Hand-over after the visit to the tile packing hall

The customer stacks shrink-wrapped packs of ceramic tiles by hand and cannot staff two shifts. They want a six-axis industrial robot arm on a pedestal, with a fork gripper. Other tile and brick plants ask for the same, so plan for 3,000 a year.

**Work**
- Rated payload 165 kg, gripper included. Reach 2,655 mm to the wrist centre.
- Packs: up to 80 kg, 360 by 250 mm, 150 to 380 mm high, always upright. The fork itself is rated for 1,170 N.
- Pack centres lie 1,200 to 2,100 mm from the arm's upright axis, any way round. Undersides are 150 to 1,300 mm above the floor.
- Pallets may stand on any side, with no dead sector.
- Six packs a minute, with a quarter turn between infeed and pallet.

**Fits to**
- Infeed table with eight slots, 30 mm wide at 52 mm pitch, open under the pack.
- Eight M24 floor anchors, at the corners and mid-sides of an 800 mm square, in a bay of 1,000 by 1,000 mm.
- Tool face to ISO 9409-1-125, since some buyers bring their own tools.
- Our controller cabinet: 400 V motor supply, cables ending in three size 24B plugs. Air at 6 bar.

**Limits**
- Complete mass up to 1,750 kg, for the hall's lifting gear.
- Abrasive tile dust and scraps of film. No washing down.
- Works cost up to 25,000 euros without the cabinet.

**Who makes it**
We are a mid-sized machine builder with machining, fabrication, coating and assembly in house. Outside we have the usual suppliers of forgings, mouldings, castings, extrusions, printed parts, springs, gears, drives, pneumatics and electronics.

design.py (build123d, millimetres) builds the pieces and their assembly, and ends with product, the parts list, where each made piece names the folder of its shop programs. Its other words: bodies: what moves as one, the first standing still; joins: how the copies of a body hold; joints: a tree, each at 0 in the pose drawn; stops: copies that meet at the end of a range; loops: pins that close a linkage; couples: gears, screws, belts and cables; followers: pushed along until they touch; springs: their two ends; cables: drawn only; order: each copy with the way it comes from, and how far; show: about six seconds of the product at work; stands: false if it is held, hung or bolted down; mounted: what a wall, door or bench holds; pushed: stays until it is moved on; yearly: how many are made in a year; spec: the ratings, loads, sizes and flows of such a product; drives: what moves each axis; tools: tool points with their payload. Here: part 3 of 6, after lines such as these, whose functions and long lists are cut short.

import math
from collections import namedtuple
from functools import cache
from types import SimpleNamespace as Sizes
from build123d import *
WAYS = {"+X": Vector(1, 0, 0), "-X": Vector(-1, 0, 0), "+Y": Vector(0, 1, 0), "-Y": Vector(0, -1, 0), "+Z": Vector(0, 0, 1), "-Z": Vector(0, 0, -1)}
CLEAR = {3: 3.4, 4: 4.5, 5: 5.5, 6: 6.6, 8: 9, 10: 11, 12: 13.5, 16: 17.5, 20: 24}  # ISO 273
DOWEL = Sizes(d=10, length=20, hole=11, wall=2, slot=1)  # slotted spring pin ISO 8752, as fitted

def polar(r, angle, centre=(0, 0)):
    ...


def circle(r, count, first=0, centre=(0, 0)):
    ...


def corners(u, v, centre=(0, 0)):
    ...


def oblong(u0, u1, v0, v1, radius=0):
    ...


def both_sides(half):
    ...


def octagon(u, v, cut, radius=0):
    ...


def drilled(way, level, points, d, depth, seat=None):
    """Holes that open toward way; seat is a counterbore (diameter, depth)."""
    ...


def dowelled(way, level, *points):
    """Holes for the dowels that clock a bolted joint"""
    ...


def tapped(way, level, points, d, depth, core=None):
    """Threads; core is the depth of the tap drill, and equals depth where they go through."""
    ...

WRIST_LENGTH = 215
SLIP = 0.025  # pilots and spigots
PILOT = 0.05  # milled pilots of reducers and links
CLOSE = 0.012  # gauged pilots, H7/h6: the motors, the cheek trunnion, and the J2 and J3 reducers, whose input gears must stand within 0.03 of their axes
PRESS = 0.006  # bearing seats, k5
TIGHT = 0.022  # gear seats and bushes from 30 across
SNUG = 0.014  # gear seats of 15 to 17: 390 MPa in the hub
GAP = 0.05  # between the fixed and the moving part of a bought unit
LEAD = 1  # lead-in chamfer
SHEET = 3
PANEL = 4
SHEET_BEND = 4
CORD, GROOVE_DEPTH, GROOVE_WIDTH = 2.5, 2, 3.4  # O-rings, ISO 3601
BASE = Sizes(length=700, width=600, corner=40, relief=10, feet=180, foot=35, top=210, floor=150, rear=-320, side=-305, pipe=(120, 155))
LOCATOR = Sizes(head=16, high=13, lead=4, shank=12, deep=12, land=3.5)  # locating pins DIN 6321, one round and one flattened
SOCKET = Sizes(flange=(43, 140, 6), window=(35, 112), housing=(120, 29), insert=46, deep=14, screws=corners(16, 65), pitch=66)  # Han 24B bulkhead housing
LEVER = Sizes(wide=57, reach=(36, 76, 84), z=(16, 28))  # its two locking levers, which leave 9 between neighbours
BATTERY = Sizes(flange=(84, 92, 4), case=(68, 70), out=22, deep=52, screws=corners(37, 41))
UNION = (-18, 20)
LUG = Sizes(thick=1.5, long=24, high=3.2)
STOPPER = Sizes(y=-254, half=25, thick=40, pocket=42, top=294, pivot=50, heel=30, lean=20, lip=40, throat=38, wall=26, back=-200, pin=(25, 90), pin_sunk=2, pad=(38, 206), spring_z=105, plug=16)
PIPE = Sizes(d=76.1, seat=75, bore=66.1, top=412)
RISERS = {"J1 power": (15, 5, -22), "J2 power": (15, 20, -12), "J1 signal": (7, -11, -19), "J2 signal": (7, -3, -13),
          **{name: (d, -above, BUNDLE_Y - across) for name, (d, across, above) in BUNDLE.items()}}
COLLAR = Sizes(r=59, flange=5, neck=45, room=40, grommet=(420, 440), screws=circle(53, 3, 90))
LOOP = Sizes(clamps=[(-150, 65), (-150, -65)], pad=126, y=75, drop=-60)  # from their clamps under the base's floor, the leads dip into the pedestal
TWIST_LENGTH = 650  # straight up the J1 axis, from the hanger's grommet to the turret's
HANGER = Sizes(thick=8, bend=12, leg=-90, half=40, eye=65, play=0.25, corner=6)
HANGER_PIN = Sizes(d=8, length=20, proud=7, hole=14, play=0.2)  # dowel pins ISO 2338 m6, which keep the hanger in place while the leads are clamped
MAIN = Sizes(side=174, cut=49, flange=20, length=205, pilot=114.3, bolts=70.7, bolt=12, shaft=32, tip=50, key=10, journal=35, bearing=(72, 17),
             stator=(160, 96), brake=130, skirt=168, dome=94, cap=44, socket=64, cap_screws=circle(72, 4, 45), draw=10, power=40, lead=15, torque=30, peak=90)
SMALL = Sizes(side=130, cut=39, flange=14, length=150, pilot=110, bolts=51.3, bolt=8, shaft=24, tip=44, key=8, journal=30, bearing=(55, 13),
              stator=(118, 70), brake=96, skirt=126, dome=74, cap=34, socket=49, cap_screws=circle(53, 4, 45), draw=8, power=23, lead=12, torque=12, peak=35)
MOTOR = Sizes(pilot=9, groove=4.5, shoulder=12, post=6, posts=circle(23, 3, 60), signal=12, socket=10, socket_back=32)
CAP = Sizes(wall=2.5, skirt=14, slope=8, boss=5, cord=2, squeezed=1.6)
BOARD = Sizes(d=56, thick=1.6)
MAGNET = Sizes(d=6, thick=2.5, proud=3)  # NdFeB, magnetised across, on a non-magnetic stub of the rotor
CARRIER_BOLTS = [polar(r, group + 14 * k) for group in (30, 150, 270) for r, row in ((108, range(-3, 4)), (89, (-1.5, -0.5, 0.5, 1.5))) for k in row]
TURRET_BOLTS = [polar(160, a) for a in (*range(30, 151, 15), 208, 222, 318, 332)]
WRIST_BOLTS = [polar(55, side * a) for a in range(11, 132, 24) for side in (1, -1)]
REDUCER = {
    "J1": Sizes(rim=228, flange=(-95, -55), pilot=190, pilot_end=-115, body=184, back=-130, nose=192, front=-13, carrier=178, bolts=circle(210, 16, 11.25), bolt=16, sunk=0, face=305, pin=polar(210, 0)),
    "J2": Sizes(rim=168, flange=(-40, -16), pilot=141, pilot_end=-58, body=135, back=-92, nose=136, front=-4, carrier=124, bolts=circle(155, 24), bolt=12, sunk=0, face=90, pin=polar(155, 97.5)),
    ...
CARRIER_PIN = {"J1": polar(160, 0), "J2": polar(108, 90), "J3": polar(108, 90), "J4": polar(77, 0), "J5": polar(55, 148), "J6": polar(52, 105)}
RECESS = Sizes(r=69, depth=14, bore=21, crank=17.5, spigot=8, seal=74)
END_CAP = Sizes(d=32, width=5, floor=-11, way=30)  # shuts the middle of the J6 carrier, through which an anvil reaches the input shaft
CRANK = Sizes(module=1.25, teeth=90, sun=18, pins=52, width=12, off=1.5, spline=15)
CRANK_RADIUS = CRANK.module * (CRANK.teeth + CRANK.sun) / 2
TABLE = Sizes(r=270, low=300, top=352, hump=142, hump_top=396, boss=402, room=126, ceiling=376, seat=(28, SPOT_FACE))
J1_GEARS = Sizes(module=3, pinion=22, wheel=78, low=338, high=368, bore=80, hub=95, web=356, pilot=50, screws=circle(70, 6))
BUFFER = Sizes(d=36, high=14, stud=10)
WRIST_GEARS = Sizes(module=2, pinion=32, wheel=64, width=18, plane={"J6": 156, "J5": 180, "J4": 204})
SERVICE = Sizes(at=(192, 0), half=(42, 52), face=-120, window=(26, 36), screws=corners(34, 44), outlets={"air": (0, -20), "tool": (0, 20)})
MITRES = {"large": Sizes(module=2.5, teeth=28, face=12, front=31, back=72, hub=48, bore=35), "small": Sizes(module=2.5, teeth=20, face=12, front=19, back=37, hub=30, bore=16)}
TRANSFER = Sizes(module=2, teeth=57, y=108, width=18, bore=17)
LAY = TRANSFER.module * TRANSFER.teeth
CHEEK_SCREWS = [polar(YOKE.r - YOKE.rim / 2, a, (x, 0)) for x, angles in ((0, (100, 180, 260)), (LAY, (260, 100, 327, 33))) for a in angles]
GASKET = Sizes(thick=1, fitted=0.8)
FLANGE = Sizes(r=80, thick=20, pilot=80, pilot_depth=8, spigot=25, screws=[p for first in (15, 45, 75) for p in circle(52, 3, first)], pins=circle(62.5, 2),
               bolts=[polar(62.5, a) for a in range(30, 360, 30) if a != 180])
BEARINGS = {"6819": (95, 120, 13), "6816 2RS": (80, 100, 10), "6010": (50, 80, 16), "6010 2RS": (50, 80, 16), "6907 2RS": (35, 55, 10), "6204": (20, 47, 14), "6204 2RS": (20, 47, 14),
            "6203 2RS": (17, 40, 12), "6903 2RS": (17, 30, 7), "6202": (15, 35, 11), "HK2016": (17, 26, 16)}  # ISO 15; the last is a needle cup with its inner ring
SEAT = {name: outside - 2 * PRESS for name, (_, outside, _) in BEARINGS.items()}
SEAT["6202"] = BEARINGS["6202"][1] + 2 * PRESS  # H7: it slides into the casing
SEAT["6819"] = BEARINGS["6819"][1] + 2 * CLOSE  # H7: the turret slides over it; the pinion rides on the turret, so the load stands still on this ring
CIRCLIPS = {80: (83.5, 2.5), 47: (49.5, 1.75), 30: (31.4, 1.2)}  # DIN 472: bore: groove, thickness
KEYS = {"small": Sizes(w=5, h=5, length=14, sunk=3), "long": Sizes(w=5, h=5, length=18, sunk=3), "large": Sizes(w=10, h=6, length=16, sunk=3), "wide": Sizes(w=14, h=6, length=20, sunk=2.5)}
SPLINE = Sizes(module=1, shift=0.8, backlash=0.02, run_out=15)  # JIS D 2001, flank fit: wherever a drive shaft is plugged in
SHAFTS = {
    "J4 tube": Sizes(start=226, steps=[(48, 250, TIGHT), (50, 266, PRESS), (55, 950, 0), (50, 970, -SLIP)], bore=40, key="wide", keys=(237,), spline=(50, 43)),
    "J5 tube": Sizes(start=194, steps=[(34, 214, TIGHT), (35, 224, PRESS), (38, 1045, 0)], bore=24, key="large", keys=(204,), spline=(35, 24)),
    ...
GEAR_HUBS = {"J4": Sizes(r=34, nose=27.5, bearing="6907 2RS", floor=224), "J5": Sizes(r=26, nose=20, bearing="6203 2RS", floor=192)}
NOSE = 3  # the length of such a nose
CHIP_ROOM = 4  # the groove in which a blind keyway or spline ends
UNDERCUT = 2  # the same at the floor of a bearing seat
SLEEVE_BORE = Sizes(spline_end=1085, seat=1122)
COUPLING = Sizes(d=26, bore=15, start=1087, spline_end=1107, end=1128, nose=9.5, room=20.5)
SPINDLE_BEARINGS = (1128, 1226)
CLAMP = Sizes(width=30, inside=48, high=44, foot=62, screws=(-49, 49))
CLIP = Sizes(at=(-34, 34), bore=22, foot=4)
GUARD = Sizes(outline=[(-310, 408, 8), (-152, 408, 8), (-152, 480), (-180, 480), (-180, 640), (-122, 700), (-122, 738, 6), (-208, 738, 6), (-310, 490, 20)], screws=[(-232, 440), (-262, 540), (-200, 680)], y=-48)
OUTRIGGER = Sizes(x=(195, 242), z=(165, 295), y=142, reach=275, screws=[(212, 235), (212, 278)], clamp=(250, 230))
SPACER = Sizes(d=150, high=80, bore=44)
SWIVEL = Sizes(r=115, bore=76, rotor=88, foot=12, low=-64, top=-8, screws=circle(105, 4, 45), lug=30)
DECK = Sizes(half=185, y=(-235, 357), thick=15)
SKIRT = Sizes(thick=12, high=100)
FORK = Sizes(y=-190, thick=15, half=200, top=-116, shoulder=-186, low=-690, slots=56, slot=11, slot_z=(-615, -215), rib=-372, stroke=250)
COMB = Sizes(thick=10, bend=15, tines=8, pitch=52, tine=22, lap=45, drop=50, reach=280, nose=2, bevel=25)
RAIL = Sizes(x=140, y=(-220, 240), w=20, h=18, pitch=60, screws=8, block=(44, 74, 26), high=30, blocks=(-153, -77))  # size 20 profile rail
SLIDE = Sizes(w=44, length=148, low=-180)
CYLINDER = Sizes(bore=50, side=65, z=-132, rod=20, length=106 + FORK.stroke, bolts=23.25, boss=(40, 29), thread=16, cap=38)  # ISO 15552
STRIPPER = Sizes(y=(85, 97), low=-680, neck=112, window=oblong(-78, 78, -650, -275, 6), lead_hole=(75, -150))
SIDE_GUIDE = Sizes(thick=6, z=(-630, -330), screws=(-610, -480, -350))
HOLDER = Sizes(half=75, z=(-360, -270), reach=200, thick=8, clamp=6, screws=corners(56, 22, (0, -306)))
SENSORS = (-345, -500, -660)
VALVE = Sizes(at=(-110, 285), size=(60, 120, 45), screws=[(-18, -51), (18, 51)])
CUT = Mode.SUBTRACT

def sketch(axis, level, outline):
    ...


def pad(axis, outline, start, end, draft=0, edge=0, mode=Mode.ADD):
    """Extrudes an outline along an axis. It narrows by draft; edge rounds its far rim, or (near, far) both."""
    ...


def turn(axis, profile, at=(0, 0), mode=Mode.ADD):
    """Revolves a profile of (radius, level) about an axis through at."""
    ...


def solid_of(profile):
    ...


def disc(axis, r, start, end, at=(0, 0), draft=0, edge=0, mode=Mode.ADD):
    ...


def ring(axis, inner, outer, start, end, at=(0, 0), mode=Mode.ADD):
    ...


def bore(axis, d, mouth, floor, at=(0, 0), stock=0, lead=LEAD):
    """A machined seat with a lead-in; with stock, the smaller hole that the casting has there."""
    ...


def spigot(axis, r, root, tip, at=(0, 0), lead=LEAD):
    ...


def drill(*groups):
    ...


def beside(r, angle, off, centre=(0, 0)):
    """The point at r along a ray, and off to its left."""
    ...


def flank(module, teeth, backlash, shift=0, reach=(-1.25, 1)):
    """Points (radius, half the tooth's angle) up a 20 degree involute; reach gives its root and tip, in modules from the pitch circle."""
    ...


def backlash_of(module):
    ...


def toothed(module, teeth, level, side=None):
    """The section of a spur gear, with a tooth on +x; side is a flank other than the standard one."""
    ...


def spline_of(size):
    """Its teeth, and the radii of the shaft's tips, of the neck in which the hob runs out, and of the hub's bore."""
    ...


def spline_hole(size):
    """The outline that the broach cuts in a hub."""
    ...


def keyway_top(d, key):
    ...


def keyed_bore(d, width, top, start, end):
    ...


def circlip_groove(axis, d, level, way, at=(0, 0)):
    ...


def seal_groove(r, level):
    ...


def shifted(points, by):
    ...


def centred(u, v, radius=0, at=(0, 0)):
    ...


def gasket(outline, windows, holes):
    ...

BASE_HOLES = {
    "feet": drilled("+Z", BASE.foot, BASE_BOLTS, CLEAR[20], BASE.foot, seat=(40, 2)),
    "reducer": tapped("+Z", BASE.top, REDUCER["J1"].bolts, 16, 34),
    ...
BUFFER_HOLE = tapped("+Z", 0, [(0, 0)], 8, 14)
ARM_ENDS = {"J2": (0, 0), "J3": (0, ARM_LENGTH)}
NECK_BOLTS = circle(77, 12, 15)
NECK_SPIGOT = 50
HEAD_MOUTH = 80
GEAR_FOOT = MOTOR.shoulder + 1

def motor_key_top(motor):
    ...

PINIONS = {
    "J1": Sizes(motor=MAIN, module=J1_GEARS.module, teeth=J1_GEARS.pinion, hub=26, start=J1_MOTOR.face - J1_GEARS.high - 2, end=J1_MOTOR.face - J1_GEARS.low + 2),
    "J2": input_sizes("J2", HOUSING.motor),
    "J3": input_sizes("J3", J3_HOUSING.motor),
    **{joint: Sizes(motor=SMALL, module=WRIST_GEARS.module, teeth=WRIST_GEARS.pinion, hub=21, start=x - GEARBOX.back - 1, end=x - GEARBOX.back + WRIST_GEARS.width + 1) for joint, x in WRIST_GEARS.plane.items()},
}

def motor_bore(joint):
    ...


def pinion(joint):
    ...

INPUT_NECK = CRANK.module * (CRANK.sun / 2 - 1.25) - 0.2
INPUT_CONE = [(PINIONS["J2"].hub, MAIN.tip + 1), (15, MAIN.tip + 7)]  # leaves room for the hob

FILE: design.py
def input_gear(joint):
    p = PINIONS[joint]
    with BuildPart() as part:
        extrude(toothed(p.module, p.teeth, p.start), p.end - p.start, dir=(0, 0, 1))
        turn("Z", solid_of([(p.hub, GEAR_FOOT), *INPUT_CONE, (INPUT_NECK, INPUT_CONE[1][1]), (INPUT_NECK, p.start)]))
        motor_bore(joint)
    return part.part


def make_j1_pinion():
    return pinion("J1")


def make_j2_input_gear():
    return input_gear("J2")


def make_j3_input_gear():
    return input_gear("J3")


def make_j4_pinion():
    return pinion("J4")


def make_j5_pinion():
    return pinion("J5")


def make_j6_pinion():
    return pinion("J6")


J1_BEARING = TABLE.ceiling + 10 - BEARINGS["6819"][2]
J1_GEAR_TOP = [(J1_GEARS.hub / 2 - 0.5, TABLE.ceiling + 10), (J1_GEARS.hub / 2 + PRESS, TABLE.ceiling + 9.5), (J1_GEARS.hub / 2 + PRESS, J1_BEARING), (51, J1_BEARING), (51, J1_GEARS.high)]
J1_GEAR_HOLES = drilled("+Z", J1_GEARS.high, J1_GEARS.screws, CLEAR[8], J1_GEARS.high - J1_GEARS.low, seat=(15, J1_GEARS.high - J1_GEARS.web))


def make_j1_centre_gear():
    g = J1_GEARS
    with BuildPart() as part:
        extrude(toothed(g.module, g.wheel, g.low), g.high - g.low, dir=(0, 0, 1))
        turn("Z", solid_of(J1_GEAR_TOP))
        disc("Z", g.bore / 2, g.low, J1_GEAR_TOP[0][1], mode=CUT)
        bore("Z", 2 * g.pilot, g.low, g.low + 6)
        drill(J1_GEAR_HOLES)
    return part.part


def centre_gear_sizes(joint, shaft_name):
    s = SHAFTS[shaft_name]
    d, end, _ = next(step for step in s.steps if s.keys[0] < step[1])
    return Sizes(module=WRIST_GEARS.module, teeth=WRIST_GEARS.wheel, width=WRIST_GEARS.width, bore=d, key=KEYS[s.key], start=WRIST_GEARS.plane[joint], end=end, hub=GEAR_HUBS.get(joint))


SPUR_GEARS = {
    **{f"{name[:2]} centre gear": centre_gear_sizes(name[:2], name) for name in ("J4 tube", "J5 tube", "J6 shaft")},
    "Transfer gear": Sizes(module=TRANSFER.module, teeth=TRANSFER.teeth, width=TRANSFER.width, bore=TRANSFER.bore, key=KEYS["small"], start=TRANSFER.y, end=TRANSFER.y + TRANSFER.width, hub=None),
}


def hub_profile(g):
    return [(g.hub.nose, g.end), (g.hub.nose, g.end - NOSE), (g.hub.r, g.end - NOSE), (g.hub.r, g.start + g.width)]


@cache
def spur_gear(name):
    g = SPUR_GEARS[name]
    with BuildPart() as part:
        extrude(toothed(g.module, g.teeth, g.start), g.width, dir=(0, 0, 1))
        if g.hub:
            turn("Z", solid_of(hub_profile(g)))
            bore("Z", SEAT[g.hub.bearing], g.start, g.hub.floor, lead=0.5)
            disc("Z", keyway_top(g.bore, g.key) + UNDERCUT, g.hub.floor - UNDERCUT, g.hub.floor, mode=CUT)
        keyed_bore(g.bore, g.key.w, keyway_top(g.bore, g.key), g.hub.floor - UNDERCUT if g.hub else g.start, g.end)
    return part.part


def make_j4_centre_gear():
    return spur_gear("J4 centre gear")


def make_j5_centre_gear():
    return spur_gear("J5 centre gear")


def make_j6_centre_gear():
    return spur_gear("J6 centre gear")


def make_transfer_gear():
    return spur_gear("Transfer gear")


def shaft_profile(name, stock=0):
    """The seats are ground, and the largest step stays as the bar is sold."""
    s, profile = SHAFTS[name], []
    level = s.start
    for d, end, fit in s.steps:
        r = d / 2 + (stock if stock and fit else fit)
        profile += [(r, level), (r, end)]
        level = end
    if s.spline:
        profile += [(spline_of(s.spline[0]).tip, level + SPLINE.run_out + z) for z in (0, s.spline[1])]
    (r0, z0), (r1, z1) = profile[0], profile[-1]
    lead = 0.5 + stock
    return [(r0 - lead, z0), (r0, z0 + lead), *profile[1:-1], (r1, z1 - lead), (r1 - lead, z1)]


def key_floor(name, level):
    s = SHAFTS[name]
    return next(d for d, end, _ in s.steps if level < end) / 2 - KEYS[s.key].sunk


def key_outline(key, level=0):
    return centred(key.w, key.length, key.w / 2, (0, level))


def shaft(name):
    s, profile = SHAFTS[name], shaft_profile(name)
    with BuildPart() as part:
        turn("Z", [(s.bore / 2, s.start), *profile, (s.bore / 2, profile[-1][1])])
        if s.spline:
            spline, neck = spline_of(s.spline[0]), s.steps[-1][1]
            ring("Z", spline.neck, 2 * spline.tip, neck, neck + SPLINE.run_out, mode=CUT)
            side = flank(SPLINE.module, spline.teeth, SPLINE.backlash, SPLINE.shift, (SPLINE.shift - 1.25, 1))
            section = toothed(SPLINE.module, spline.teeth, neck + SPLINE.run_out, side)
            extrude(sketch("Z", neck + SPLINE.run_out, centred(3 * spline.tip, 3 * spline.tip)) - section, s.spline[1], dir=(0, 0, 1), mode=CUT)
        for level in s.keys:
            pad("X", key_outline(KEYS[s.key], level), key_floor(name, level), 40, mode=CUT)
    return part.part


def make_j4_tube():
    return shaft("J4 tube")


def make_j5_tube():
    return shaft("J5 tube")


def make_j6_shaft():
    return shaft("J6 shaft")


def make_j5_sleeve():
    """The J5 tube plugs into its rear end, and the J6 spindle runs inside it."""
    s, blank, size = SHAFTS["J5 sleeve"], shaft("J5 sleeve"), SHAFTS["J5 tube"].spline[0]
    with BuildPart() as part:
        add(blank)
        bore("Z", 2 * spline_of(size).bore, s.start, SLEEVE_BORE.seat, lead=0.5)
        pad("Z", spline_hole(size), s.start, SLEEVE_BORE.spline_end, mode=CUT)
        disc("Z", size / 2 + 0.5, SLEEVE_BORE.spline_end, SLEEVE_BORE.spline_end + CHIP_ROOM, mode=CUT)
        bore("Z", SEAT["6903 2RS"], SLEEVE_BORE.seat, SPINDLE_BEARINGS[0] + BEARINGS["6903 2RS"][2], lead=0.5)
        circlip_groove("Z", 30, SPINDLE_BEARINGS[0], -1)
        bore("Z", SEAT["HK2016"], s.steps[-1][1], SPINDLE_BEARINGS[1], lead=0.5)
    return part.part


def make_j6_spindle():
    return shaft("J6 spindle")


@cache
def make_cross_shaft():
    return shaft("Cross shaft")


def make_j6_coupling():
    """Pressed and keyed on the spindle; the J6 shaft plugs into its spline."""
    c = COUPLING
    with BuildPart() as part:
        turn("Z", solid_of([(c.d / 2, c.start), (c.d / 2, c.end - NOSE), (c.nose, c.end - NOSE), (c.nose, c.end)]))
        bore("Z", c.bore, c.start, c.spline_end, lead=0.5)
        pad("Z", spline_hole(SHAFTS["J6 shaft"].spline[0]), c.start, c.spline_end, mode=CUT)
        disc("Z", c.room / 2, c.spline_end, c.spline_end + CHIP_ROOM, mode=CUT)
        keyed_bore(c.bore, KEYS["small"].w, keyway_top(c.bore, KEYS["small"]), c.spline_end, c.end)
    return part.part


# ================================================================ encoder caps and board


def cap_outline(motor, wall=0):
    half = motor.skirt / 2 - wall
    return octagon(half, half, half * (2 - math.sqrt(2)), 30 - wall)


def cap_body(motor, wall=0):
    """The outside of a cap, or with a wall, the room in it."""
    with BuildPart() as part:
        pad("Z", cap_outline(motor, wall), 0, CAP.skirt - wall, 2, edge=4 - wall)
        half, top = motor.dome / 2 - wall, motor.cap - wall
        pad("Z", octagon(half, half, half * (2 - math.sqrt(2)), 20 - wall), 1, top, draft=5, edge=10 - wall)
        pad("Y", [(0, top), (-half, top), (-half, top - half * math.tan(math.radians(CAP.slope)))], -half, half, mode=CUT)
        if wall:
            for at in motor.cap_screws:
                disc("Z", CAP.boss, CAP.skirt, 0, at, draft=1, mode=CUT)
    return part.part


def cap_pins(motor):
    """The holes for the screws and for the encoder's socket."""
    with BuildPart() as part:
        for at in motor.cap_screws:
            disc("Z", CLEAR[4] / 2 + 0.2, 0, CAP.skirt, at, draft=1)
        disc("Z", MOTOR.signal / 2 + 0.6, 0, CAP.skirt, (motor.socket, 0), draft=1)
    return part.part


def encoder_cap(motor):
    outside, room, pins = cap_body(motor), cap_body(motor, CAP.wall), cap_pins(motor)
    with BuildPart() as part:
        add(outside)
        add([room, pins], mode=CUT)
    return part.part


@cache
def make_main_cap():
    return encoder_cap(MAIN)


@cache
def make_wrist_cap():
    return encoder_cap(SMALL)


def cap_gasket_holes(motor):
    return [(BOARD.d, (0, 0)), (MOTOR.signal + 1, (motor.socket, 0)), *[(CLEAR[4], at) for at in motor.cap_screws]]


@cache
def make_main_cap_gasket():
    return gasket(cap_outline(MAIN), [], cap_gasket_holes(MAIN))


@cache
def make_wrist_cap_gasket():
    return gasket(cap_outline(SMALL), [], cap_gasket_holes(SMALL))


@cache
def make_encoder_board():
    with BuildPart() as part:
        disc("Z", BOARD.d / 2, 0, BOARD.thick)
        drill(drilled("-Z", 0, MOTOR.posts, 3.2, BOARD.thick))
    return part.part


# ================================================================ sheet fittings


def bent(line, thick, radius):
    """The section of a sheet with square bends: line is one face, and the metal lies to its left."""
    near, far = [], []
    for k, p in enumerate(line):
        legs = [(Vector(*b) - Vector(*a)).normalized() for a, b in zip(line[max(k - 1, 0):k + 1], line[max(k, 1):k + 2])]
        off = sum((Vector(-leg.Y, leg.X) for leg in legs), Vector()) * thick
        left = legs[0].cross(legs[-1]).Z
        near.append((*p, left and radius + thick * (left > 0)))
        far.append((p[0] + off.X, p[1] + off.Y, left and radius + thick * (left < 0)))
    return near + far[::-1]


CLAMP_LINE = [(-CLAMP.foot, 0), (-CLAMP.inside / 2, 0), (-CLAMP.inside / 2, CLAMP.high), (CLAMP.inside / 2, CLAMP.high), (CLAMP.inside / 2, 0), (CLAMP.foot, 0)]
CLAMP_HOLES = drilled("+Z", SHEET, [(x, 0) for x in CLAMP.screws], CLEAR[8], SHEET)


@cache
def make_harness_clamp():
    with BuildPart() as part:
        pad("Y", bent(CLAMP_LINE, SHEET, SHEET_BEND), -CLAMP.width / 2, CLAMP.width / 2)
        drill(CLAMP_HOLES)
    return part.part


LOW_GROMMET = [level - TWIST_LENGTH - (COLLAR.grommet[1] - COLLAR.grommet[0]) for level in COLLAR.grommet]
LOW_COLLAR = LOW_GROMMET[1] + COLLAR.grommet[0]  # the origin of the collar that hangs upside down
HANGER_FOOT = LOW_COLLAR - TABLE.boss - COLLAR.flange
HANGER_LINE = [(0, HANGER_FOOT), (HANGER.leg, HANGER_FOOT), (HANGER.leg, LOOP.pad), (LOOP.clamps[0][0], LOOP.pad)]
HANGER_HOLES = {
    "bar": drilled("+Z", LOOP.pad, [(p.X, p.Y) for p in BASE_HOLES["clamps"].points], CLEAR[8], HANGER.thick),
    "pins": drilled("+Z", LOOP.pad, LOOP.clamps, HANGER_PIN.d + 2 * HANGER_PIN.play, HANGER.thick),
    "neck": drilled("+Z", HANGER_FOOT, [(0, 0)], 2 * (COLLAR.neck + HANGER.play), HANGER.thick),
    "collar": tapped("+Z", HANGER_FOOT, [(v, u) for u, v in COLLAR.screws], 6, HANGER.thick, HANGER.thick),
}


def hanger_bar():
    """The head of the hanger's T, which lies between the base's pads and the two clamps."""
    (x, y), r = LOOP.clamps[0], HANGER.corner
    back, front, end = x - CLAMP.width / 2, x + CLAMP.width / 2, y + CLAMP.foot
    half = [(front + 2 * r, HANGER.half, 0), (front, HANGER.half, r), (front, end, r), (back, end, r)]
    return half + [(u, -v, radius) for u, v, radius in half[::-1]]


def make_cable_hanger():
    """Reaches from the base down into the pedestal, and holds the lower grommet on the J1 axis"""
    with BuildPart() as part:
        pad("Y", bent(HANGER_LINE, HANGER.thick, HANGER.bend), -HANGER.half, HANGER.half)
        pad("Z", hanger_bar(), LOOP.pad, LOOP.pad - HANGER.thick)
        disc("Z", HANGER.eye, HANGER_FOOT, HANGER_FOOT - HANGER.thick)
        drill(*HANGER_HOLES.values())
    return part.part


OUTRIGGER_SHEET = 4
OUTRIGGER_LINE = [(OUTRIGGER.x[0], OUTRIGGER.y), (OUTRIGGER.x[1], OUTRIGGER.y), (OUTRIGGER.x[1], OUTRIGGER.reach)]
OUTRIGGER_HOLES = {
    "foot": drilled("+Y", OUTRIGGER.y + OUTRIGGER_SHEET, OUTRIGGER.screws, CLEAR[8], OUTRIGGER_SHEET),
    "clamp": drilled("+X", OUTRIGGER.x[1], [(OUTRIGGER.clamp[0], OUTRIGGER.clamp[1] + off) for off in CLAMP.screws], CLEAR[8], OUTRIGGER_SHEET),
}


def make_outrigger():
    with BuildPart() as part:
        pad("Z", bent(OUTRIGGER_LINE, OUTRIGGER_SHEET, SHEET_BEND), *OUTRIGGER.z)
        drill(*OUTRIGGER_HOLES.values())
    return part.part


def make_cable_guard():
    with BuildPart() as part:
        pad("Z", GUARD.outline, 0, SHEET)
        drill(drilled("-Z", 0, GUARD.screws, CLEAR[8], SHEET))
    return part.part


def make_service_plate():
    with BuildPart() as part:
        pad("Z", centred(2 * SERVICE.half[0], 2 * SERVICE.half[1], 8), 0, PANEL)
        drill(drilled("-Z", 0, SERVICE.screws, CLEAR[6], PANEL), drilled("-Z", 0, SERVICE.outlets.values(), 16.5, PANEL))
    return part.part


SWIVEL_X = WRIST_LENGTH - (SWIVEL.top + SWIVEL.low) / 2
STRAP_SCREWS = [(SWIVEL_X, side * SWIVEL.lug / 2) for side in (-1, 1)]


def make_torque_strap():
    """Ties the swivel's stator to two screws of the cheek cover"""
    x, half = CHEEK_SCREWS[-1][0], CHEEK_SCREWS[-1][1] + 9
    side = [(x - 9, half, 6), (x + 9, half, 6), (SWIVEL_X + 10, SWIVEL.lug, 6)]
    with BuildPart() as part:
        pad("Z", [(u, -v, r) for u, v, r in side] + side[::-1], 0, SHEET)
        drill(drilled("-Z", 0, CHEEK_SCREWS[-2:] + STRAP_SCREWS, CLEAR[6], SHEET))
    return part.part


# ================================================================ gripper

DECK_TOP = -SPACER.high
DECK_LOW = DECK_TOP - DECK.thick
DECK_MID = DECK_TOP - DECK.thick / 2
SKIRT_LOW = DECK_TOP - SKIRT.high
SKIRT_HALF = DECK.half + SKIRT.thick
TOOL_BOLTS = [(v, u) for u, v in FLANGE.bolts]
TOOL_PINS = [(v, u) for u, v in FLANGE.pins]
RAIL_SCREWS = [(0, RAIL.y[0] + 20 + k * RAIL.pitch) for k in range(RAIL.screws)]
BLOCK_SCREWS = corners(16, 18)
END_SCREWS = [(x, DECK_MID) for x in (-110, -40, 40, 110)]
CORNER_SCREWS = [(side * (DECK.half + SKIRT.thick / 2), z) for side in (-1, 1) for z in (SKIRT_LOW + 12, SKIRT_LOW + 50)]
SIDE_SCREWS = [(sum(DECK.y) / 2 + y, DECK_MID) for y in (-250, -125, 0, 125, 250)]
CYLINDER_SCREWS = corners(CYLINDER.bolts, CYLINDER.bolts, (0, CYLINDER.z))
SLIDE_TOP = DECK_LOW - RAIL.high
SLIDE_SCREWS = [(0, SLIDE_TOP - 11), (0, SLIDE.low + 11)]
RIB = Sizes(high=20, deep=30, bridge=(160, 16), screws=[(x, FORK.rib) for x in (-170, -110, 110, 170)])  # it bridges the clamp plate
COMB_SCREWS = [(x, FORK.low + COMB.lap / 2) for x in (-156, -52, 52, 156)]
HOSE_HOLE = (-75, 160)
STRIPPER_MID = sum(STRIPPER.y) / 2
STRIPPER_SCREWS = [(x, STRIPPER_MID) for x in (-100, -50, 50, 100)]
GUIDE_SCREWS = [[(y, z) for z in SIDE_GUIDE.screws] for y in (STRIPPER_MID, DECK.y[1] + SKIRT.thick / 2)]
FORK_FRONT = FORK.y - FORK.thick
TINE_LOW = FORK.low - COMB.drop

SPACER_PROFILE = [(SPACER.d / 2 - LEAD, DECK_TOP), (SPACER.d / 2, DECK_TOP + LEAD), (SPACER.d / 2, -LEAD), (SPACER.d / 2 - LEAD, 0), (FLANGE.pilot / 2 - SLIP, 0),
                  (FLANGE.pilot / 2 - SLIP, FLANGE.pilot_depth - 2), (FLANGE.pilot / 2 - LEAD, FLANGE.pilot_depth - 1)]
SPACER_HOLES = {"bolts": drilled("+Z", 0, TOOL_BOLTS, CLEAR[10], SPACER.high), "pin": dowelled("+Z", 0, TOOL_PINS[0]), "dowels": dowelled("-Z", DECK_TOP, *TOOL_PINS)}


def make_tool_spacer():
    with BuildPart() as part:
        turn("Z", SPACER_PROFILE + [(SPACER.bore / 2, SPACER_PROFILE[-1][1]), (SPACER.bore / 2, DECK_TOP)])
        drill(*SPACER_HOLES.values())
    return part.part


DECK_HOLES = {
    "bolts": drilled("-Z", DECK_LOW, TOOL_BOLTS, CLEAR[10], DECK.thick),
    "rails": tapped("-Z", DECK_LOW, [p for side in (-1, 1) for p in shifted(RAIL_SCREWS, (side * RAIL.x, 0))], 5, DECK.thick, DECK.thick),
    "valve": tapped("+Z", DECK_TOP, shifted(VALVE.screws, VALVE.at), 5, DECK.thick, DECK.thick),
    "swivel": drilled("-Z", DECK_LOW, SWIVEL.screws, CLEAR[6], DECK.thick),
    "stripper": drilled("+Z", DECK_TOP, STRIPPER_SCREWS, CLEAR[6], DECK.thick, seat=(11, 7)),
    "dowels": dowelled("+Z", DECK_TOP, *TOOL_PINS),
    "front": tapped("-Y", DECK.y[0], END_SCREWS, 6, 16),
    "back": tapped("+Y", DECK.y[1], END_SCREWS, 6, 16),
    "left": tapped("-X", -DECK.half, SIDE_SCREWS, 6, 16),
    "right": tapped("+X", DECK.half, SIDE_SCREWS, 6, 16),
}


def deck_blank():
    with BuildPart() as part:
        pad("Z", oblong(-DECK.half, DECK.half, *DECK.y), DECK_LOW, DECK_TOP)
        drill(drilled("+Z", DECK_TOP, [HOSE_HOLE], 40, DECK.thick))
    return part.part


def with_holes(blank, holes):
    with BuildPart() as part:
        add(blank)
        drill(*holes.values())
    return part.part


def make_deck():
    return with_holes(deck_blank(), DECK_HOLES)


SIDE_HOLES = {
    "deck": drilled("+X", SKIRT_HALF, SIDE_SCREWS, CLEAR[6], SKIRT.thick, seat=(11, 6)),
    "front": tapped("-Y", DECK.y[0], CORNER_SCREWS[2:], 6, 16),
    "back": tapped("+Y", DECK.y[1], CORNER_SCREWS[2:], 6, 16),
}
FASCIA_HOLES = {"frame": drilled("-Y", DECK.y[0] - SKIRT.thick, END_SCREWS + CORNER_SCREWS, CLEAR[6], SKIRT.thick, seat=(11, 6))}
BACK_HOLES = {
    "frame": drilled("+Y", DECK.y[1] + SKIRT.thick, END_SCREWS + CORNER_SCREWS, CLEAR[6], SKIRT.thick, seat=(11, 6)),
    **{way: tapped(way, WAYS[way].X * DECK.half, GUIDE_SCREWS[1], 6, 16) for way in ("-X", "+X")},
}
STRIPPER_HOLES = {
    "deck": tapped("+Z", DECK_LOW, STRIPPER_SCREWS, 6, 16),
    "cylinder": drilled("-Y", STRIPPER.y[0], CYLINDER_SCREWS, CLEAR[8], SKIRT.thick),
    **{way: tapped(way, WAYS[way].X * DECK.half, GUIDE_SCREWS[0], 6, 16) for way in ("-X", "+X")},
}


def side_blank():
    with BuildPart() as part:
        pad("X", oblong(*DECK.y, SKIRT_LOW, DECK_TOP), DECK.half, SKIRT_HALF)
    return part.part


def fascia_blank():
    with BuildPart() as part:
        pad("Y", oblong(-SKIRT_HALF, SKIRT_HALF, SKIRT_LOW, DECK_TOP), DECK.y[0], DECK.y[0] - SKIRT.thick)
    return part.part


def back_blank():
    with BuildPart() as part:
        pad("Y", both_sides([(DECK.half, SIDE_GUIDE.z[0]), (DECK.half, SKIRT_LOW - SKIRT.thick), (SKIRT_HALF, SKIRT_LOW), (SKIRT_HALF, DECK_TOP)]), DECK.y[1], DECK.y[1] + SKIRT.thick)
        pad("Y", centred(CYLINDER.side + 4, CYLINDER.side + 4, 5, (0, CYLINDER.z)), DECK.y[1], DECK.y[1] + SKIRT.thick, mode=CUT)
    return part.part


def stripper_blank():
    with BuildPart() as part:
        pad("Y", both_sides([(DECK.half, STRIPPER.low, 4), (DECK.half, FORK.shoulder, 4), (STRIPPER.neck, FORK.shoulder, 4), (STRIPPER.neck, DECK_LOW)]), *STRIPPER.y)
        pad("Y", STRIPPER.window, *STRIPPER.y, mode=CUT)
        drill(*[drilled("-Y", STRIPPER.y[0], [at], d, SKIRT.thick) for at, d in (((0, CYLINDER.z), CYLINDER.boss[0] + 1), (STRIPPER.lead_hole, 24))])
    return part.part


def make_stripper():
    return with_holes(stripper_blank(), STRIPPER_HOLES)


@cache
def make_side_guide():
    with BuildPart() as part:
        pad("X", oblong(STRIPPER.y[0] - 4, DECK.y[1] + SKIRT.thick + 4, *SIDE_GUIDE.z, 6), 0, SIDE_GUIDE.thick)
        drill(drilled("-X", 0, GUIDE_SCREWS[0] + GUIDE_SCREWS[1], CLEAR[6], SIDE_GUIDE.thick))
    return part.part


@cache
def make_side_plate():
    return with_holes(side_blank(), SIDE_HOLES)


def make_fascia():
    return with_holes(fascia_blank(), FASCIA_HOLES)


def make_back_plate():
    return with_holes(back_blank(), BACK_HOLES)


SLIDE_HOLES = {
    "blocks": drilled("-Z", SLIDE.low, [p for y in RAIL.blocks for p in shifted(BLOCK_SCREWS, (0, y))], CLEAR[5], SLIDE_TOP - SLIDE.low, seat=(9.5, 31)),
    "fork": tapped("-Y", FORK.y, SLIDE_SCREWS, 10, 24),
}


@cache
def make_slide():
    with BuildPart() as part:
        pad("Z", oblong(-SLIDE.w / 2, SLIDE.w / 2, FORK.y, FORK.y + SLIDE.length), SLIDE.low, SLIDE_TOP)
        drill(*SLIDE_HOLES.values())
    return part.part


FORK_HOLES = {
    "slides": drilled("-Y", FORK_FRONT, [p for side in (-1, 1) for p in shifted(SLIDE_SCREWS, (side * RAIL.x, 0))], CLEAR[10], FORK.thick),
    "rod": drilled("-Y", FORK_FRONT, [(0, CYLINDER.z)], CYLINDER.thread + 0.5, FORK.thick),
    "rib": tapped("-Y", FORK_FRONT, RIB.screws, 8, FORK.thick, FORK.thick),
    "comb": tapped("+Y", FORK.y, COMB_SCREWS, 8, FORK.thick, FORK.thick),
    "sensors": tapped("+X", FORK.half, [(FORK.y - FORK.thick / 2, z) for z in SENSORS], 6, 14),
}


def fork_blank():
    half = [(FORK.half, FORK.low, 4), (FORK.half, FORK.shoulder, 4), (DECK.half - 5, FORK.shoulder, 4), (DECK.half - 5, FORK.top, 4)]
    with BuildPart() as part:
        pad("Y", both_sides(half), FORK.y, FORK_FRONT)
        for side in (-1, 1):
            pad("Y", shifted(oblong(-FORK.slot / 2, FORK.slot / 2, *FORK.slot_z, FORK.slot / 2), (side * FORK.slots, 0)), FORK.y, FORK_FRONT, mode=CUT)
    return part.part


def make_fork_plate():
    return with_holes(fork_blank(), FORK_HOLES)


RIB_HOLES = drilled("-Y", FORK_FRONT - RIB.deep, RIB.screws, CLEAR[8], RIB.deep, seat=(14, 14))


def make_fork_rib():
    with BuildPart() as part:
        pad("Y", centred(2 * FORK.half, RIB.high, 0, (0, FORK.rib)), FORK_FRONT, FORK_FRONT - RIB.deep)
        pad("Y", centred(RIB.bridge[0], RIB.high, 0, (0, FORK.rib)), FORK_FRONT, FORK_FRONT - RIB.bridge[1], mode=CUT)
        drill(RIB_HOLES)
    return part.part


COMB_LINE = [(FORK.y, FORK.low + COMB.lap), (FORK.y, TINE_LOW), (FORK.y + COMB.reach, TINE_LOW)]
COMB_HALF = ((COMB.tines - 1) * COMB.pitch + COMB.tine) / 2
COMB_GAPS = [(x, x + COMB.pitch - COMB.tine) for x in (k * COMB.pitch + COMB.tine - COMB_HALF for k in range(COMB.tines - 1))]
COMB_HOLES = drilled("+Y", FORK.y + COMB.thick, COMB_SCREWS, CLEAR[8], COMB.thick)


def make_comb():
    with BuildPart() as part:
        pad("X", bent(COMB_LINE, COMB.thick, COMB.bend), -COMB_HALF, COMB_HALF)
        for gap in COMB_GAPS:
            pad("Y", oblong(*gap, TINE_LOW - 10, FORK.low, 5), FORK.y, FORK.y + COMB.reach, mode=CUT)
        tip, top = COMB_LINE[-1][0], TINE_LOW + COMB.thick
        pad("X", [(tip, TINE_LOW + COMB.nose), (tip, top), (tip - (COMB.thick - COMB.nose) / math.tan(math.radians(COMB.bevel)), top)], -COMB_HALF, COMB_HALF, mode=CUT)
        drill(COMB_HOLES)
    return part.part


HOLDER_LINE = [(FORK.y, HOLDER.z[1]), (FORK.y, HOLDER.z[0]), (FORK.y + HOLDER.reach, HOLDER.z[0])]
HOLDER_HOLES = tapped("-Y", FORK.y, HOLDER.screws, 8, HOLDER.thick, HOLDER.thick)

def make_hold_down():
    """Keeps the pack from tipping."""
    with BuildPart() as part:
        pad("X", bent(HOLDER_LINE, HOLDER.thick, COMB.bend), -HOLDER.half, HOLDER.half)
        drill(HOLDER_HOLES)
    return part.part


def make_clamp_plate():
    with BuildPart() as part:
        pad("Y", oblong(-HOLDER.half, HOLDER.half, HOLDER.z[0] + 15, HOLDER.z[1], 5), FORK_FRONT, FORK_FRONT - HOLDER.clamp)
        drill(drilled("+Y", FORK_FRONT, HOLDER.screws, CLEAR[8], HOLDER.clamp))
    return part.part


# ================================================================ bought parts: motors

MOTORS = {"main": MAIN, "wrist": SMALL}
PLUG_GAP = 1  # under a plug's nut
SIGNAL_SEAT = GASKET.fitted + CAP.skirt + CAP.squeezed - PLUG_GAP


def motor_levels(m):
    """The ends of the stator's room and of the brake's, behind the flange."""
    front = -m.flange - 2
    back = front - m.stator[1] - 20
    return front, back, back - m.bearing[1], 10 - m.length


@cache
def motor_frame(kind):
    m = MOTORS[kind]
    front, back, brake, end = motor_levels(m)
    with BuildPart() as part:
        pad("Z", centred(m.side, m.side, 14), 0, -m.flange)
        pad("Z", octagon(m.side / 2, m.side / 2, m.cut, 4), -m.flange, -m.length)
        spigot("Z", m.pilot / 2 - CLOSE, 0, MOTOR.pilot)
        seal_groove(m.pilot / 2, MOTOR.groove)
        disc("X", m.power / 2, m.side / 2 - 1, m.side / 2 + MOTOR.socket, (0, MOTOR.socket_back - m.length))
        disc("Z", MOTOR.signal / 2, -m.length, -m.length - SIGNAL_SEAT - MOTOR.socket, (m.socket, 0))
        for at in MOTOR.posts:
            disc("Z", 3, -m.length, -m.length - MOTOR.post, at)
        turn("Z", solid_of([(m.journal / 2 + 1, MOTOR.pilot), (m.journal / 2 + 1, front + m.bearing[1]), (m.bearing[0] / 2, front + m.bearing[1]), (m.bearing[0] / 2, front), (m.stator[0] / 2, front),
                            (m.stator[0] / 2, back), (m.bearing[0] / 2, back), (m.bearing[0] / 2, brake), (m.brake / 2, brake), (m.brake / 2, end), (6 + GAP, end), (6 + GAP, -m.length)]), mode=CUT)
        drill(drilled("+Z", 0, corners(m.bolts, m.bolts), CLEAR[m.bolt], m.flange), *motor_holes(m))
    return part.part


def motor_holes(m):
    return tapped("-Z", -m.length, m.cap_screws, 4, 8, 8), tapped("-Z", -m.length - MOTOR.post, MOTOR.posts, 3, 7, 7)


@cache
def motor_stator(kind):
    m = MOTORS[kind]
    front, back, *_ = motor_levels(m)
    outer, inner = m.stator[0] / 2, m.stator[0] * 0.3
    with BuildPart() as part:
        ring("Z", inner, outer, front - 10, back + 10)
        turn("Z", oblong(inner + 3, outer - 6, back + 1, front - 1, 6))
    return part.part


@cache
def motor_rotor(kind):
    m = MOTORS[kind]
    front, back, brake, end = motor_levels(m)
    magnets, journal, lining, stub = m.stator[0] * 0.3 - 1, m.journal / 2, m.brake / 2 - 10, MAGNET.thick - MAGNET.proud - m.length
    with BuildPart() as part:
        turn("Z", solid_of([(m.shaft / 2 - LEAD, m.tip), (m.shaft / 2 + PRESS, m.tip - LEAD), (m.shaft / 2 + PRESS, MOTOR.shoulder), (journal, MOTOR.shoulder), (journal, front - GAP), (journal + 3, front - GAP),
                            (journal + 3, front - 10), (magnets, front - 10), (magnets, back + 10), (journal + 3, back + 10), (journal + 3, back + GAP), (journal, back + GAP), (journal, brake - 3),
                            (lining, brake - 3), (lining, brake - 7), (6, brake - 7), (6, stub), (MAGNET.d / 2, stub), (MAGNET.d / 2, stub - MAGNET.thick)]))
        pad("X", oblong(-m.key / 2, m.key / 2, MOTOR.shoulder + 2, m.tip - 4, m.key / 2), 0, motor_key_top(m))
        drill(shaft_hole(m))
    return part.part


def shaft_hole(m):
    return tapped("+Z", m.tip, [(0, 0)], m.draw, 2.5 * m.draw, 2.5 * m.draw)


@cache
def motor_brake(kind):
    m = MOTORS[kind]
    *_, brake, end = motor_levels(m)
    with BuildPart() as part:
        ring("Z", m.journal / 2 + 4, m.brake / 2, brake, end)
        disc("Z", m.brake / 2 - 9, brake - 2.8, brake - 7.2, mode=CUT)
    return part.part


@cache
def tube(bore_d, d, length):
    with BuildPart() as part:
        ring("Z", bore_d / 2, d / 2, 0, length)
    return part.part


PLUGS = {"main": Sizes(thread=MAIN.power, nut=24, r=19, high=34, long=42), "wrist": Sizes(thread=SMALL.power, nut=15, r=13, high=28, long=34),
         "signal": Sizes(thread=MOTOR.signal, nut=8.5, r=7, high=19, long=26)}


@cache
def angle_plug(kind):
    """A keyed round plug with a coupling nut; its cable leaves along +x."""
    p = PLUGS[kind]
    with BuildPart() as part:
        turn("Z", solid_of([(p.nut, PLUG_GAP), (p.nut, MOTOR.socket + 2, 1), (p.r, MOTOR.socket + 2), (p.r, p.high + p.r + 2, 3)]))
        disc("X", p.r - 2, 0, p.long, (0, p.high), edge=1)
        disc("Z", p.thread / 2, 0, MOTOR.socket, mode=CUT)
    return part.part


# ================================================================ bought parts: reducers


def case_holes(joint):
    r = REDUCER[joint]
    return drilled("+Z", r.flange[1], r.bolts, CLEAR[r.bolt], r.flange[1] - r.flange[0], seat=(14, r.sunk) if r.sunk else None)


def case_dowel(joint):
    """In the face that bears on the link: the J5 case bears with the front of its flange."""
    r = REDUCER[joint]
    return dowelled("+Z", r.flange[1], r.pin) if joint == "J5" else dowelled("-Z", r.flange[0], r.pin)


def reducer_case(joint):
    r = REDUCER[joint]
    pilot, nose = r.pilot - (CLOSE if joint in ARM_ENDS else PILOT), r.nose - PILOT
    with BuildPart() as part:
        turn("Z", [(r.carrier, r.back), (r.body, r.back), (r.body, r.pilot_end), (pilot - LEAD, r.pilot_end), (pilot, r.pilot_end + LEAD), (pilot, r.flange[0]), (r.rim, r.flange[0]),
                   (r.rim, r.flange[1], 1), (nose, r.flange[1]), (nose, r.front, 1), (r.carrier, r.front)])
        seal_groove(r.pilot, r.flange[0] - MOTOR.groove)
        disc("Z", r.carrier + 3, *r.flange, mode=CUT)
        drill(case_holes(joint), case_dowel(joint))
    return part.part


CARRIER_HOLES = {
    "J1": tapped("+Z", 0, TURRET_BOLTS, 16, 32, 32),
    "J2": tapped("+Z", 0, CARRIER_BOLTS, 12, 24, 24),
    "J3": tapped("+Z", 0, CARRIER_BOLTS, 12, 24, 24),
    "J4": tapped("+Z", 0, NECK_BOLTS, 8, 20, 20),
    "J5": drilled("-Z", REDUCER["J5"].back, WRIST_BOLTS, CLEAR[10], -REDUCER["J5"].back, seat=(18, 11)),
    "J6": tapped("+Z", 0, FLANGE.screws, 10, 20, 20),
}
SLEEVE_TOP = J1_GEARS.low - REDUCER["J1"].face
SLEEVE_HOLES = tapped("+Z", SLEEVE_TOP, J1_GEARS.screws, 8, 18, 18)
# Each carrier's bore from its output face down: (radius, level)
CARRIER_BORES = {
    "J1": [(52, 0), (52, -90), (42, -90)],
    "J2": [(RECESS.r, 0), (RECESS.r, -RECESS.depth), (RECESS.bore, -RECESS.depth)],
    "J3": [(RECESS.r, 0), (RECESS.r, -RECESS.depth), (RECESS.bore, -RECESS.depth)],
    "J4": [(NECK_SPIGOT, 0), (NECK_SPIGOT, -6), (26, -6), (26, -17), (35, -17), (35, -50), (33, -50)],
    "J5": [(HEAD_MOUTH / 2 - SLIP, 0), (HEAD_MOUTH / 2 - SLIP, 5, 1), (26, 5), (26, -21), (22, -21)],
    "J6": [(FLANGE.spigot, 0), (FLANGE.spigot, -5), (END_CAP.d / 2 + LEAD, -5), (END_CAP.d / 2, -5 - LEAD), (END_CAP.d / 2, END_CAP.floor),
           (END_CAP.way / 2, END_CAP.floor), (END_CAP.way / 2, -12), (17, -12)],
}


def reducer_carrier(joint):
    r, inside = REDUCER[joint], CARRIER_BORES[joint]
    with BuildPart() as part:
        turn("Z", [(r.carrier - GAP, r.back), (r.carrier - GAP, 0, 1), *inside, (inside[-1][0], r.back)])
        ring("Z", r.carrier - 2, r.carrier + 3 - GAP, r.flange[0] + GAP, r.flange[1] - GAP)
        drill(CARRIER_HOLES[joint], dowelled("+Z", 0, CARRIER_PIN[joint]))
        if joint in ("J2", "J3"):
            drill(drilled("-Z", r.back, circle(CRANK_RADIUS, 3, 90), 2 * CRANK_JOURNAL, -r.back - 30), drilled("+Z", -RECESS.depth, circle(50, 3, 90), 2 * RECESS.crank, 10))
        if joint in FACE_SEALS:
            ring("Z", FACE_SEALS[joint], FACE_SEALS[joint] + GROOVE_WIDTH, -GROOVE_DEPTH, 0, mode=CUT)
    return part.part


CRANK_JOURNAL = 17
FACE_SEALS = {"J1": 136, "J2": RECESS.seal, "J3": RECESS.seal, "J4": 58, "J5": 62}


def crank(joint):
    """A crankshaft with its spur wheel and circlip."""
    back = REDUCER[joint].back
    face = back - CRANK.off - CRANK.width
    with BuildPart() as part:
        extrude(toothed(CRANK.module, CRANK.teeth, face), CRANK.width, dir=(0, 0, 1))
        ring("Z", CRANK.spline, 33, face, face + 4, mode=CUT)
        ring("Z", CRANK.spline, CRANK.spline + 4, face + 2.5, face + 4)
        disc("Z", CRANK_JOURNAL - GAP, back - CRANK.off, -30 - GAP)
    return part.part


def reducer_input(joint):
    with BuildPart() as part:
        if joint == "J1":
            turn("Z", [(40, GAP - 90), (52 - GAP, GAP - 90), (52 - GAP, 8), (82, 8), (82, SLEEVE_TOP), (J1_GEARS.pilot - SLIP, SLEEVE_TOP), (J1_GEARS.pilot - SLIP, SLEEVE_TOP + 5), (40, SLEEVE_TOP + 5)])
            drill(SLEEVE_HOLES)
        elif joint == "J4":
            disc("Z", 33 - GAP, REDUCER[joint].back, -17 - GAP)
            disc("Z", 35 - GAP, GAP - 50, -17 - GAP)
            size = SHAFTS["J4 tube"].spline[0]
            bore("Z", 2 * spline_of(size).bore, REDUCER[joint].back, -17, lead=0.5)
            pad("Z", spline_hole(size), REDUCER[joint].back, -17, mode=CUT)
        else:
            size, apex, way, journal, end = ("large", -REDUCER[joint].face, -1, 22, REDUCER[joint].back - 3) if joint == "J5" else ("small", LAY - REDUCER[joint].face, 1, 17, -12 - GAP)
            m, key = MITRES[size], KEYS[size]
            shoulder = apex + way * m.back
            spigot("Z", m.bore / 2 + (TIGHT if joint == "J5" else SNUG), shoulder, apex + way * m.front, lead=0.5)
            disc("Z", journal - GAP, shoulder, end)
            if joint == "J5":  # the counterweight of its eccentric
                pad("Z", oblong(-REDUCER[joint].carrier - 2, 0, -16, 16, 4), end, end + 2.5)
            pad("X", key_outline(key, apex + way * (m.front + m.back) / 2), 0, keyway_top(m.bore, key) - 0.3)
    return part.part


# ================================================================ bought parts: gears, bearings, seals, fasteners


@cache
def mitre_gear(size):
    """Straight teeth on a 45 degree pitch cone whose apex is the origin."""
    m = MITRES[size]
    cone, virtual, lean = m.module * m.teeth / math.sqrt(2), m.teeth * math.sqrt(2), math.sqrt(0.5)
    heel = lambda rise, k=1: (k * (cone + rise) * lean, k * (cone - rise) * lean)
    toe, root = 1 - m.face / cone, -1.25 * m.module
    side = [(r - cone, 180 / m.teeth - a / lean) for r, a in flank(m.module, virtual, 2 * backlash_of(m.module))]
    side = [(root, side[0][1])] + side[side[0][0] < root + 0.1:] + [(2 * m.module, side[-1][1])]

    def gap(k, mid):
        points = [Vector(*polar(heel(rise)[0], mid + way * a), heel(rise)[1]) for way, run in ((-1, side), (1, side[::-1])) for rise, a in run]
        ray = Vector(*polar(lean, mid), lean)
        return Wire.make_polygon([p * (k * cone / p.dot(ray)) for p in points])

    with BuildPart() as part:
        turn("Z", solid_of([(m.hub / 2, m.back), (m.hub / 2, heel(root - 2)[1]), heel(root - 2), heel(m.module), heel(m.module, toe), (toe * cone / lean - m.front, m.front)]))
        add([Solid.make_loft([gap(k, (n + 0.5) * 360 / m.teeth) for k in (toe - 0.04, 1.04)], ruled=True) for n in range(m.teeth)], mode=CUT)
        keyed_bore(m.bore, KEYS[size].w, keyway_top(m.bore, KEYS[size]), m.front, m.back)
    return part.part


@cache
def bearing_ring(name, outer):
    d, outside, width = BEARINGS[name]
    race, ball, seat = d / 2 + 0.16 * (outside - d) + GAP * outer, (outside - d) / 20, (outside if outer else d) / 2
    with BuildPart() as part:
        turn("Z", [(seat, 0), (race, 0), (race, width / 2 - ball), (race - ball, width / 2), (race, width / 2 + ball), (race, width), (seat, width)])
    return part.part


@cache
def o_ring(r, cord=CORD):
    with BuildPart() as part:
        Torus(r + cord / 2, cord / 2)
    return part.part


def lip_seal(shaft_d, d, width, grip=0.3):
    """DIN 3760: its jacket is 0.3 over the bore, and its lip grips the shaft."""
    return tube(shaft_d - grip, d + 0.3, width)


def end_cap():
    """A rubber-covered cap for a DIN 3760 bore, 0.3 over it."""
    with BuildPart() as part:
        spigot("Z", (END_CAP.d + 0.3) / 2, END_CAP.width, 0, lead=0.5)
    return part.part


@cache
def circlip(d):
    groove, thick = CIRCLIPS[d]
    with BuildPart() as part:
        ring("Z", d * 0.44, groove / 2, 0, thick)
        pad("Z", oblong(0, d, -d / 8, d / 8), 0, thick, mode=CUT)
    return part.part


@cache
def key(size):
    with BuildPart() as part:
        pad("X", key_outline(KEYS[size]), 0, KEYS[size].h)
    return part.part


def hexagon(flats):
    return circle(flats / math.sqrt(3), 6)


CAP_HEADS = {3: (5.5, 2.5), 4: (7, 3), 5: (8.5, 4), 6: (10, 5), 8: (13, 6), 10: (16, 8), 12: (18, 10), 16: (24, 14), 20: (30, 17)}


@cache
def cap_screw(d, length):
    head, socket = CAP_HEADS[d]
    with BuildPart() as part:
        turn("Z", solid_of([(d / 2, -length), (d / 2, 0), (head / 2, 0), (head / 2, 0.9 * d), (head * 0.44, d)]))
        pad("Z", hexagon(socket), d, 0.45 * d, mode=CUT)
    return part.part


@cache
def set_screw(d, length, socket=None):
    with BuildPart() as part:
        spigot("Z", d / 2, 0, -length, lead=0.6)
        pad("Z", hexagon(d / 2), 0, -(socket or d / 2), mode=CUT)
    return part.part


@cache
def dowel(d, length):
    with BuildPart() as part:
        turn("Z", solid_of([(0.4 * d, 0), (d / 2, 0.1 * d), (d / 2, length - 0.1 * d), (0.4 * d, length)]))
    return part.part


@cache
def spring_pin():
    """It clocks a joint that a pilot centres, and gives where its two holes stand a little apart"""
    with BuildPart() as part:
        add(dowel(DOWEL.d + 2 * PRESS, DOWEL.length))
        disc("Z", DOWEL.d / 2 - DOWEL.wall, 0, DOWEL.length, mode=CUT)
        pad("Z", oblong(0, DOWEL.d, -DOWEL.slot / 2, DOWEL.slot / 2), 0, DOWEL.length, mode=CUT)
    return part.part


def locating_pin(flattened=False):
    """The flattened one bears only across the line to the round one, and so leaves their distance free."""
    p, r = LOCATOR, LOCATOR.head / 2 - CLOSE
    with BuildPart() as part:
        turn("Z", solid_of([(r, 0), (r, p.high - p.lead), (r - LEAD, p.high)]))
        if flattened:
            pad("Z", both_sides([(0.1, -0.8 * r), (r, -p.land / 2), (r, p.land / 2), (0.1, 0.8 * r)]), 0, p.high, mode=Mode.INTERSECT)
        spigot("Z", p.shank / 2 + CLOSE, 0, -p.deep)
    return part.part


def stopper_pin():
    d, length = STOPPER.pin
    with BuildPart() as part:
        add(dowel(d + 2 * CLOSE, length))
        drill(drilled("+Z", length, [(0, 0)], 14, 24))
    return part.part


@cache
def nut(d, flats, high, locking=False):
    with BuildPart() as part:
        pad("Z", hexagon(flats), 0, high)
        if locking:
            turn("Z", solid_of([(0.47 * flats, high), (0.4 * flats, high + 0.3 * d)]))
        disc("Z", d / 2, 0, high + d, mode=CUT)
    return part.part


@cache
def grease_nipple():
    with BuildPart() as part:
        turn("Z", solid_of([(5, -8), (5, 0), (4, 5), (2.4, 9), (3.3, 11), (2, 14)]))
        pad("Z", hexagon(13), 0, 5)
    return part.part


@cache
def buffer():
    with BuildPart() as part:
        disc("Z", BUFFER.d / 2, 0, BUFFER.high, edge=3)
        disc("Z", BUFFER_HOLE.d / 2, 0, -BUFFER.stud)
    return part.part


# ================================================================ bought parts: electrics and air


def cable_grommet():
    with BuildPart() as part:
        disc("Z", PIPE.bore / 2 + 0.4, 0, 20, edge=2)
        drill(*[drilled("-Z", 0, [at], d, 20) for d, *at in RISERS.values()])
    return part.part


@cache
def panel_socket():
    with BuildPart() as part:
        pivot, bar, end = LEVER.reach
        for side in (-1, 1):
            pad("Z", oblong(-LEVER.wide / 2, LEVER.wide / 2, side * pivot, side * end, 5), *LEVER.z)
        pad("Z", centred(SOCKET.flange[0] - 1, 2 * bar), *LEVER.z, mode=CUT)
        pad("Z", centred(*SOCKET.flange[:2], 3), 0, SOCKET.flange[2])
        pad("Z", centred(SOCKET.flange[0], SOCKET.housing[0], 4), 0, SOCKET.housing[1])
        pad("Z", centred(SOCKET.window[0] - 1, SOCKET.window[1] - 1, 2), -SOCKET.deep, SOCKET.insert, edge=1)
        drill(drilled("-Z", 0, SOCKET.screws, CLEAR[4], SOCKET.flange[2]))
    return part.part


@cache
def clamp_insert(*ways):
    """A slit rubber block, 1 mm higher than its clamp, with a hole (diameter, across, above) for each cable"""
    with BuildPart() as part:
        half, top = CLAMP.inside / 2, CLAMP.high + 1
        pad("Y", [(-half, 0), (half, 0), (half, top, SHEET_BEND), (-half, top, SHEET_BEND)], -CLAMP.width / 2, CLAMP.width / 2)
        drill(*[drilled("+Y", CLAMP.width / 2, [(across, CLAMP.high / 2 + above)], d, CLAMP.width) for d, across, above in ways])
    return part.part


def earth_lug():
    with BuildPart() as part:
        ring("Z", 4.2, 8, 0, LUG.thick)
        pad("Z", oblong(6, 14, -2.5, 2.5), 0, LUG.thick)
        disc("X", LUG.high - 0.2, 12, LUG.long, (0, LUG.high))
    return part.part


def pipe_bush():
    """Lines the pipe's lower mouth; the leads are greased where they turn in bush and pipe."""
    with BuildPart() as part:
        r, mouth = PIPE.bore / 2, BASE.pipe[0]
        turn("Z", [(r - 2, mouth + 18), (r + 0.2, mouth + 18), (r + 0.2, mouth), (r + 8, mouth), (r + 8, mouth - 5, 2), (r - 2, mouth - 5, 5)])
    return part.part


def battery_case():
    with BuildPart() as part:
        pad("Z", centred(*BATTERY.flange[:2], 4), 0, BATTERY.flange[2])
        pad("Z", centred(*BATTERY.case, 6), -BATTERY.deep, BATTERY.out, edge=3)
        drill(drilled("-Z", 0, BATTERY.screws, CLEAR[4], BATTERY.flange[2]))
    return part.part


@cache
def air_union():
    with BuildPart() as part:
        ring("Z", 4, 8, *UNION)
        add(nut(16, 22, 7))
    return part.part


TOOL_SOCKET_COLLAR = 5


def tool_socket():
    with BuildPart() as part:
        disc("Z", 8, UNION[0], 0)
        pad("Z", hexagon(19), 0, TOOL_SOCKET_COLLAR)
        disc("Z", MOTOR.signal / 2, 0, TOOL_SOCKET_COLLAR + MOTOR.socket)
    return part.part


@cache
def cable_clip():
    with BuildPart() as part:
        pad("X", [(11, 0), (11, CLIP.foot), (-14, CLIP.foot), beside(CLIP.bore / 2, -55, 2.5, CLIP.at), beside(CLIP.bore / 2, -55, -2.5, CLIP.at), (-17, 0)], -10, 10)
        ring("X", CLIP.bore / 2, CLIP.bore / 2 + 2.5, -10, 10, CLIP.at)
        drill(drilled("-Z", 0, [(0, 0)], CLEAR[10], CLIP.foot))
    return part.part


@cache
def rail():
    with BuildPart() as part:
        half = [(RAIL.w / 2, 0), (RAIL.w / 2, -6), (RAIL.w / 2 - 3, -9), (RAIL.w / 2, -12), (RAIL.w / 2, -RAIL.h)]
        pad("Y", shifted(half + [(-u, v) for u, v in half[::-1]], (0, DECK_LOW)), *RAIL.y)
        drill(RAIL_HOLES)
    return part.part


RAIL_HOLES = drilled("-Z", DECK_LOW - RAIL.h, RAIL_SCREWS, 6, RAIL.h, seat=(9.5, 8.5))
BLOCK_HOLES = tapped("-Z", SLIDE_TOP, BLOCK_SCREWS, 5, 8, 8)


@cache
def rail_block():
    width, length, high = RAIL.block
    u = RAIL.w / 2 + GAP
    with BuildPart() as part:
        pad("Z", centred(width, length, 2), SLIDE_TOP, SLIDE_TOP + high)
        half = [(u, 0), (u, -6), (u - 3, -9), (u, -12), (u, -RAIL.h - GAP)]
        pad("Y", shifted(half + [(-a, v) for a, v in half[::-1]], (0, DECK_LOW)), -length, length, mode=CUT)
        drill(BLOCK_HOLES)
    return part.part


CYLINDER_AXIS = (0, CYLINDER.z)
CYLINDER_NOSE, CYLINDER_TAIL = STRIPPER.y[1], STRIPPER.y[1] + CYLINDER.length
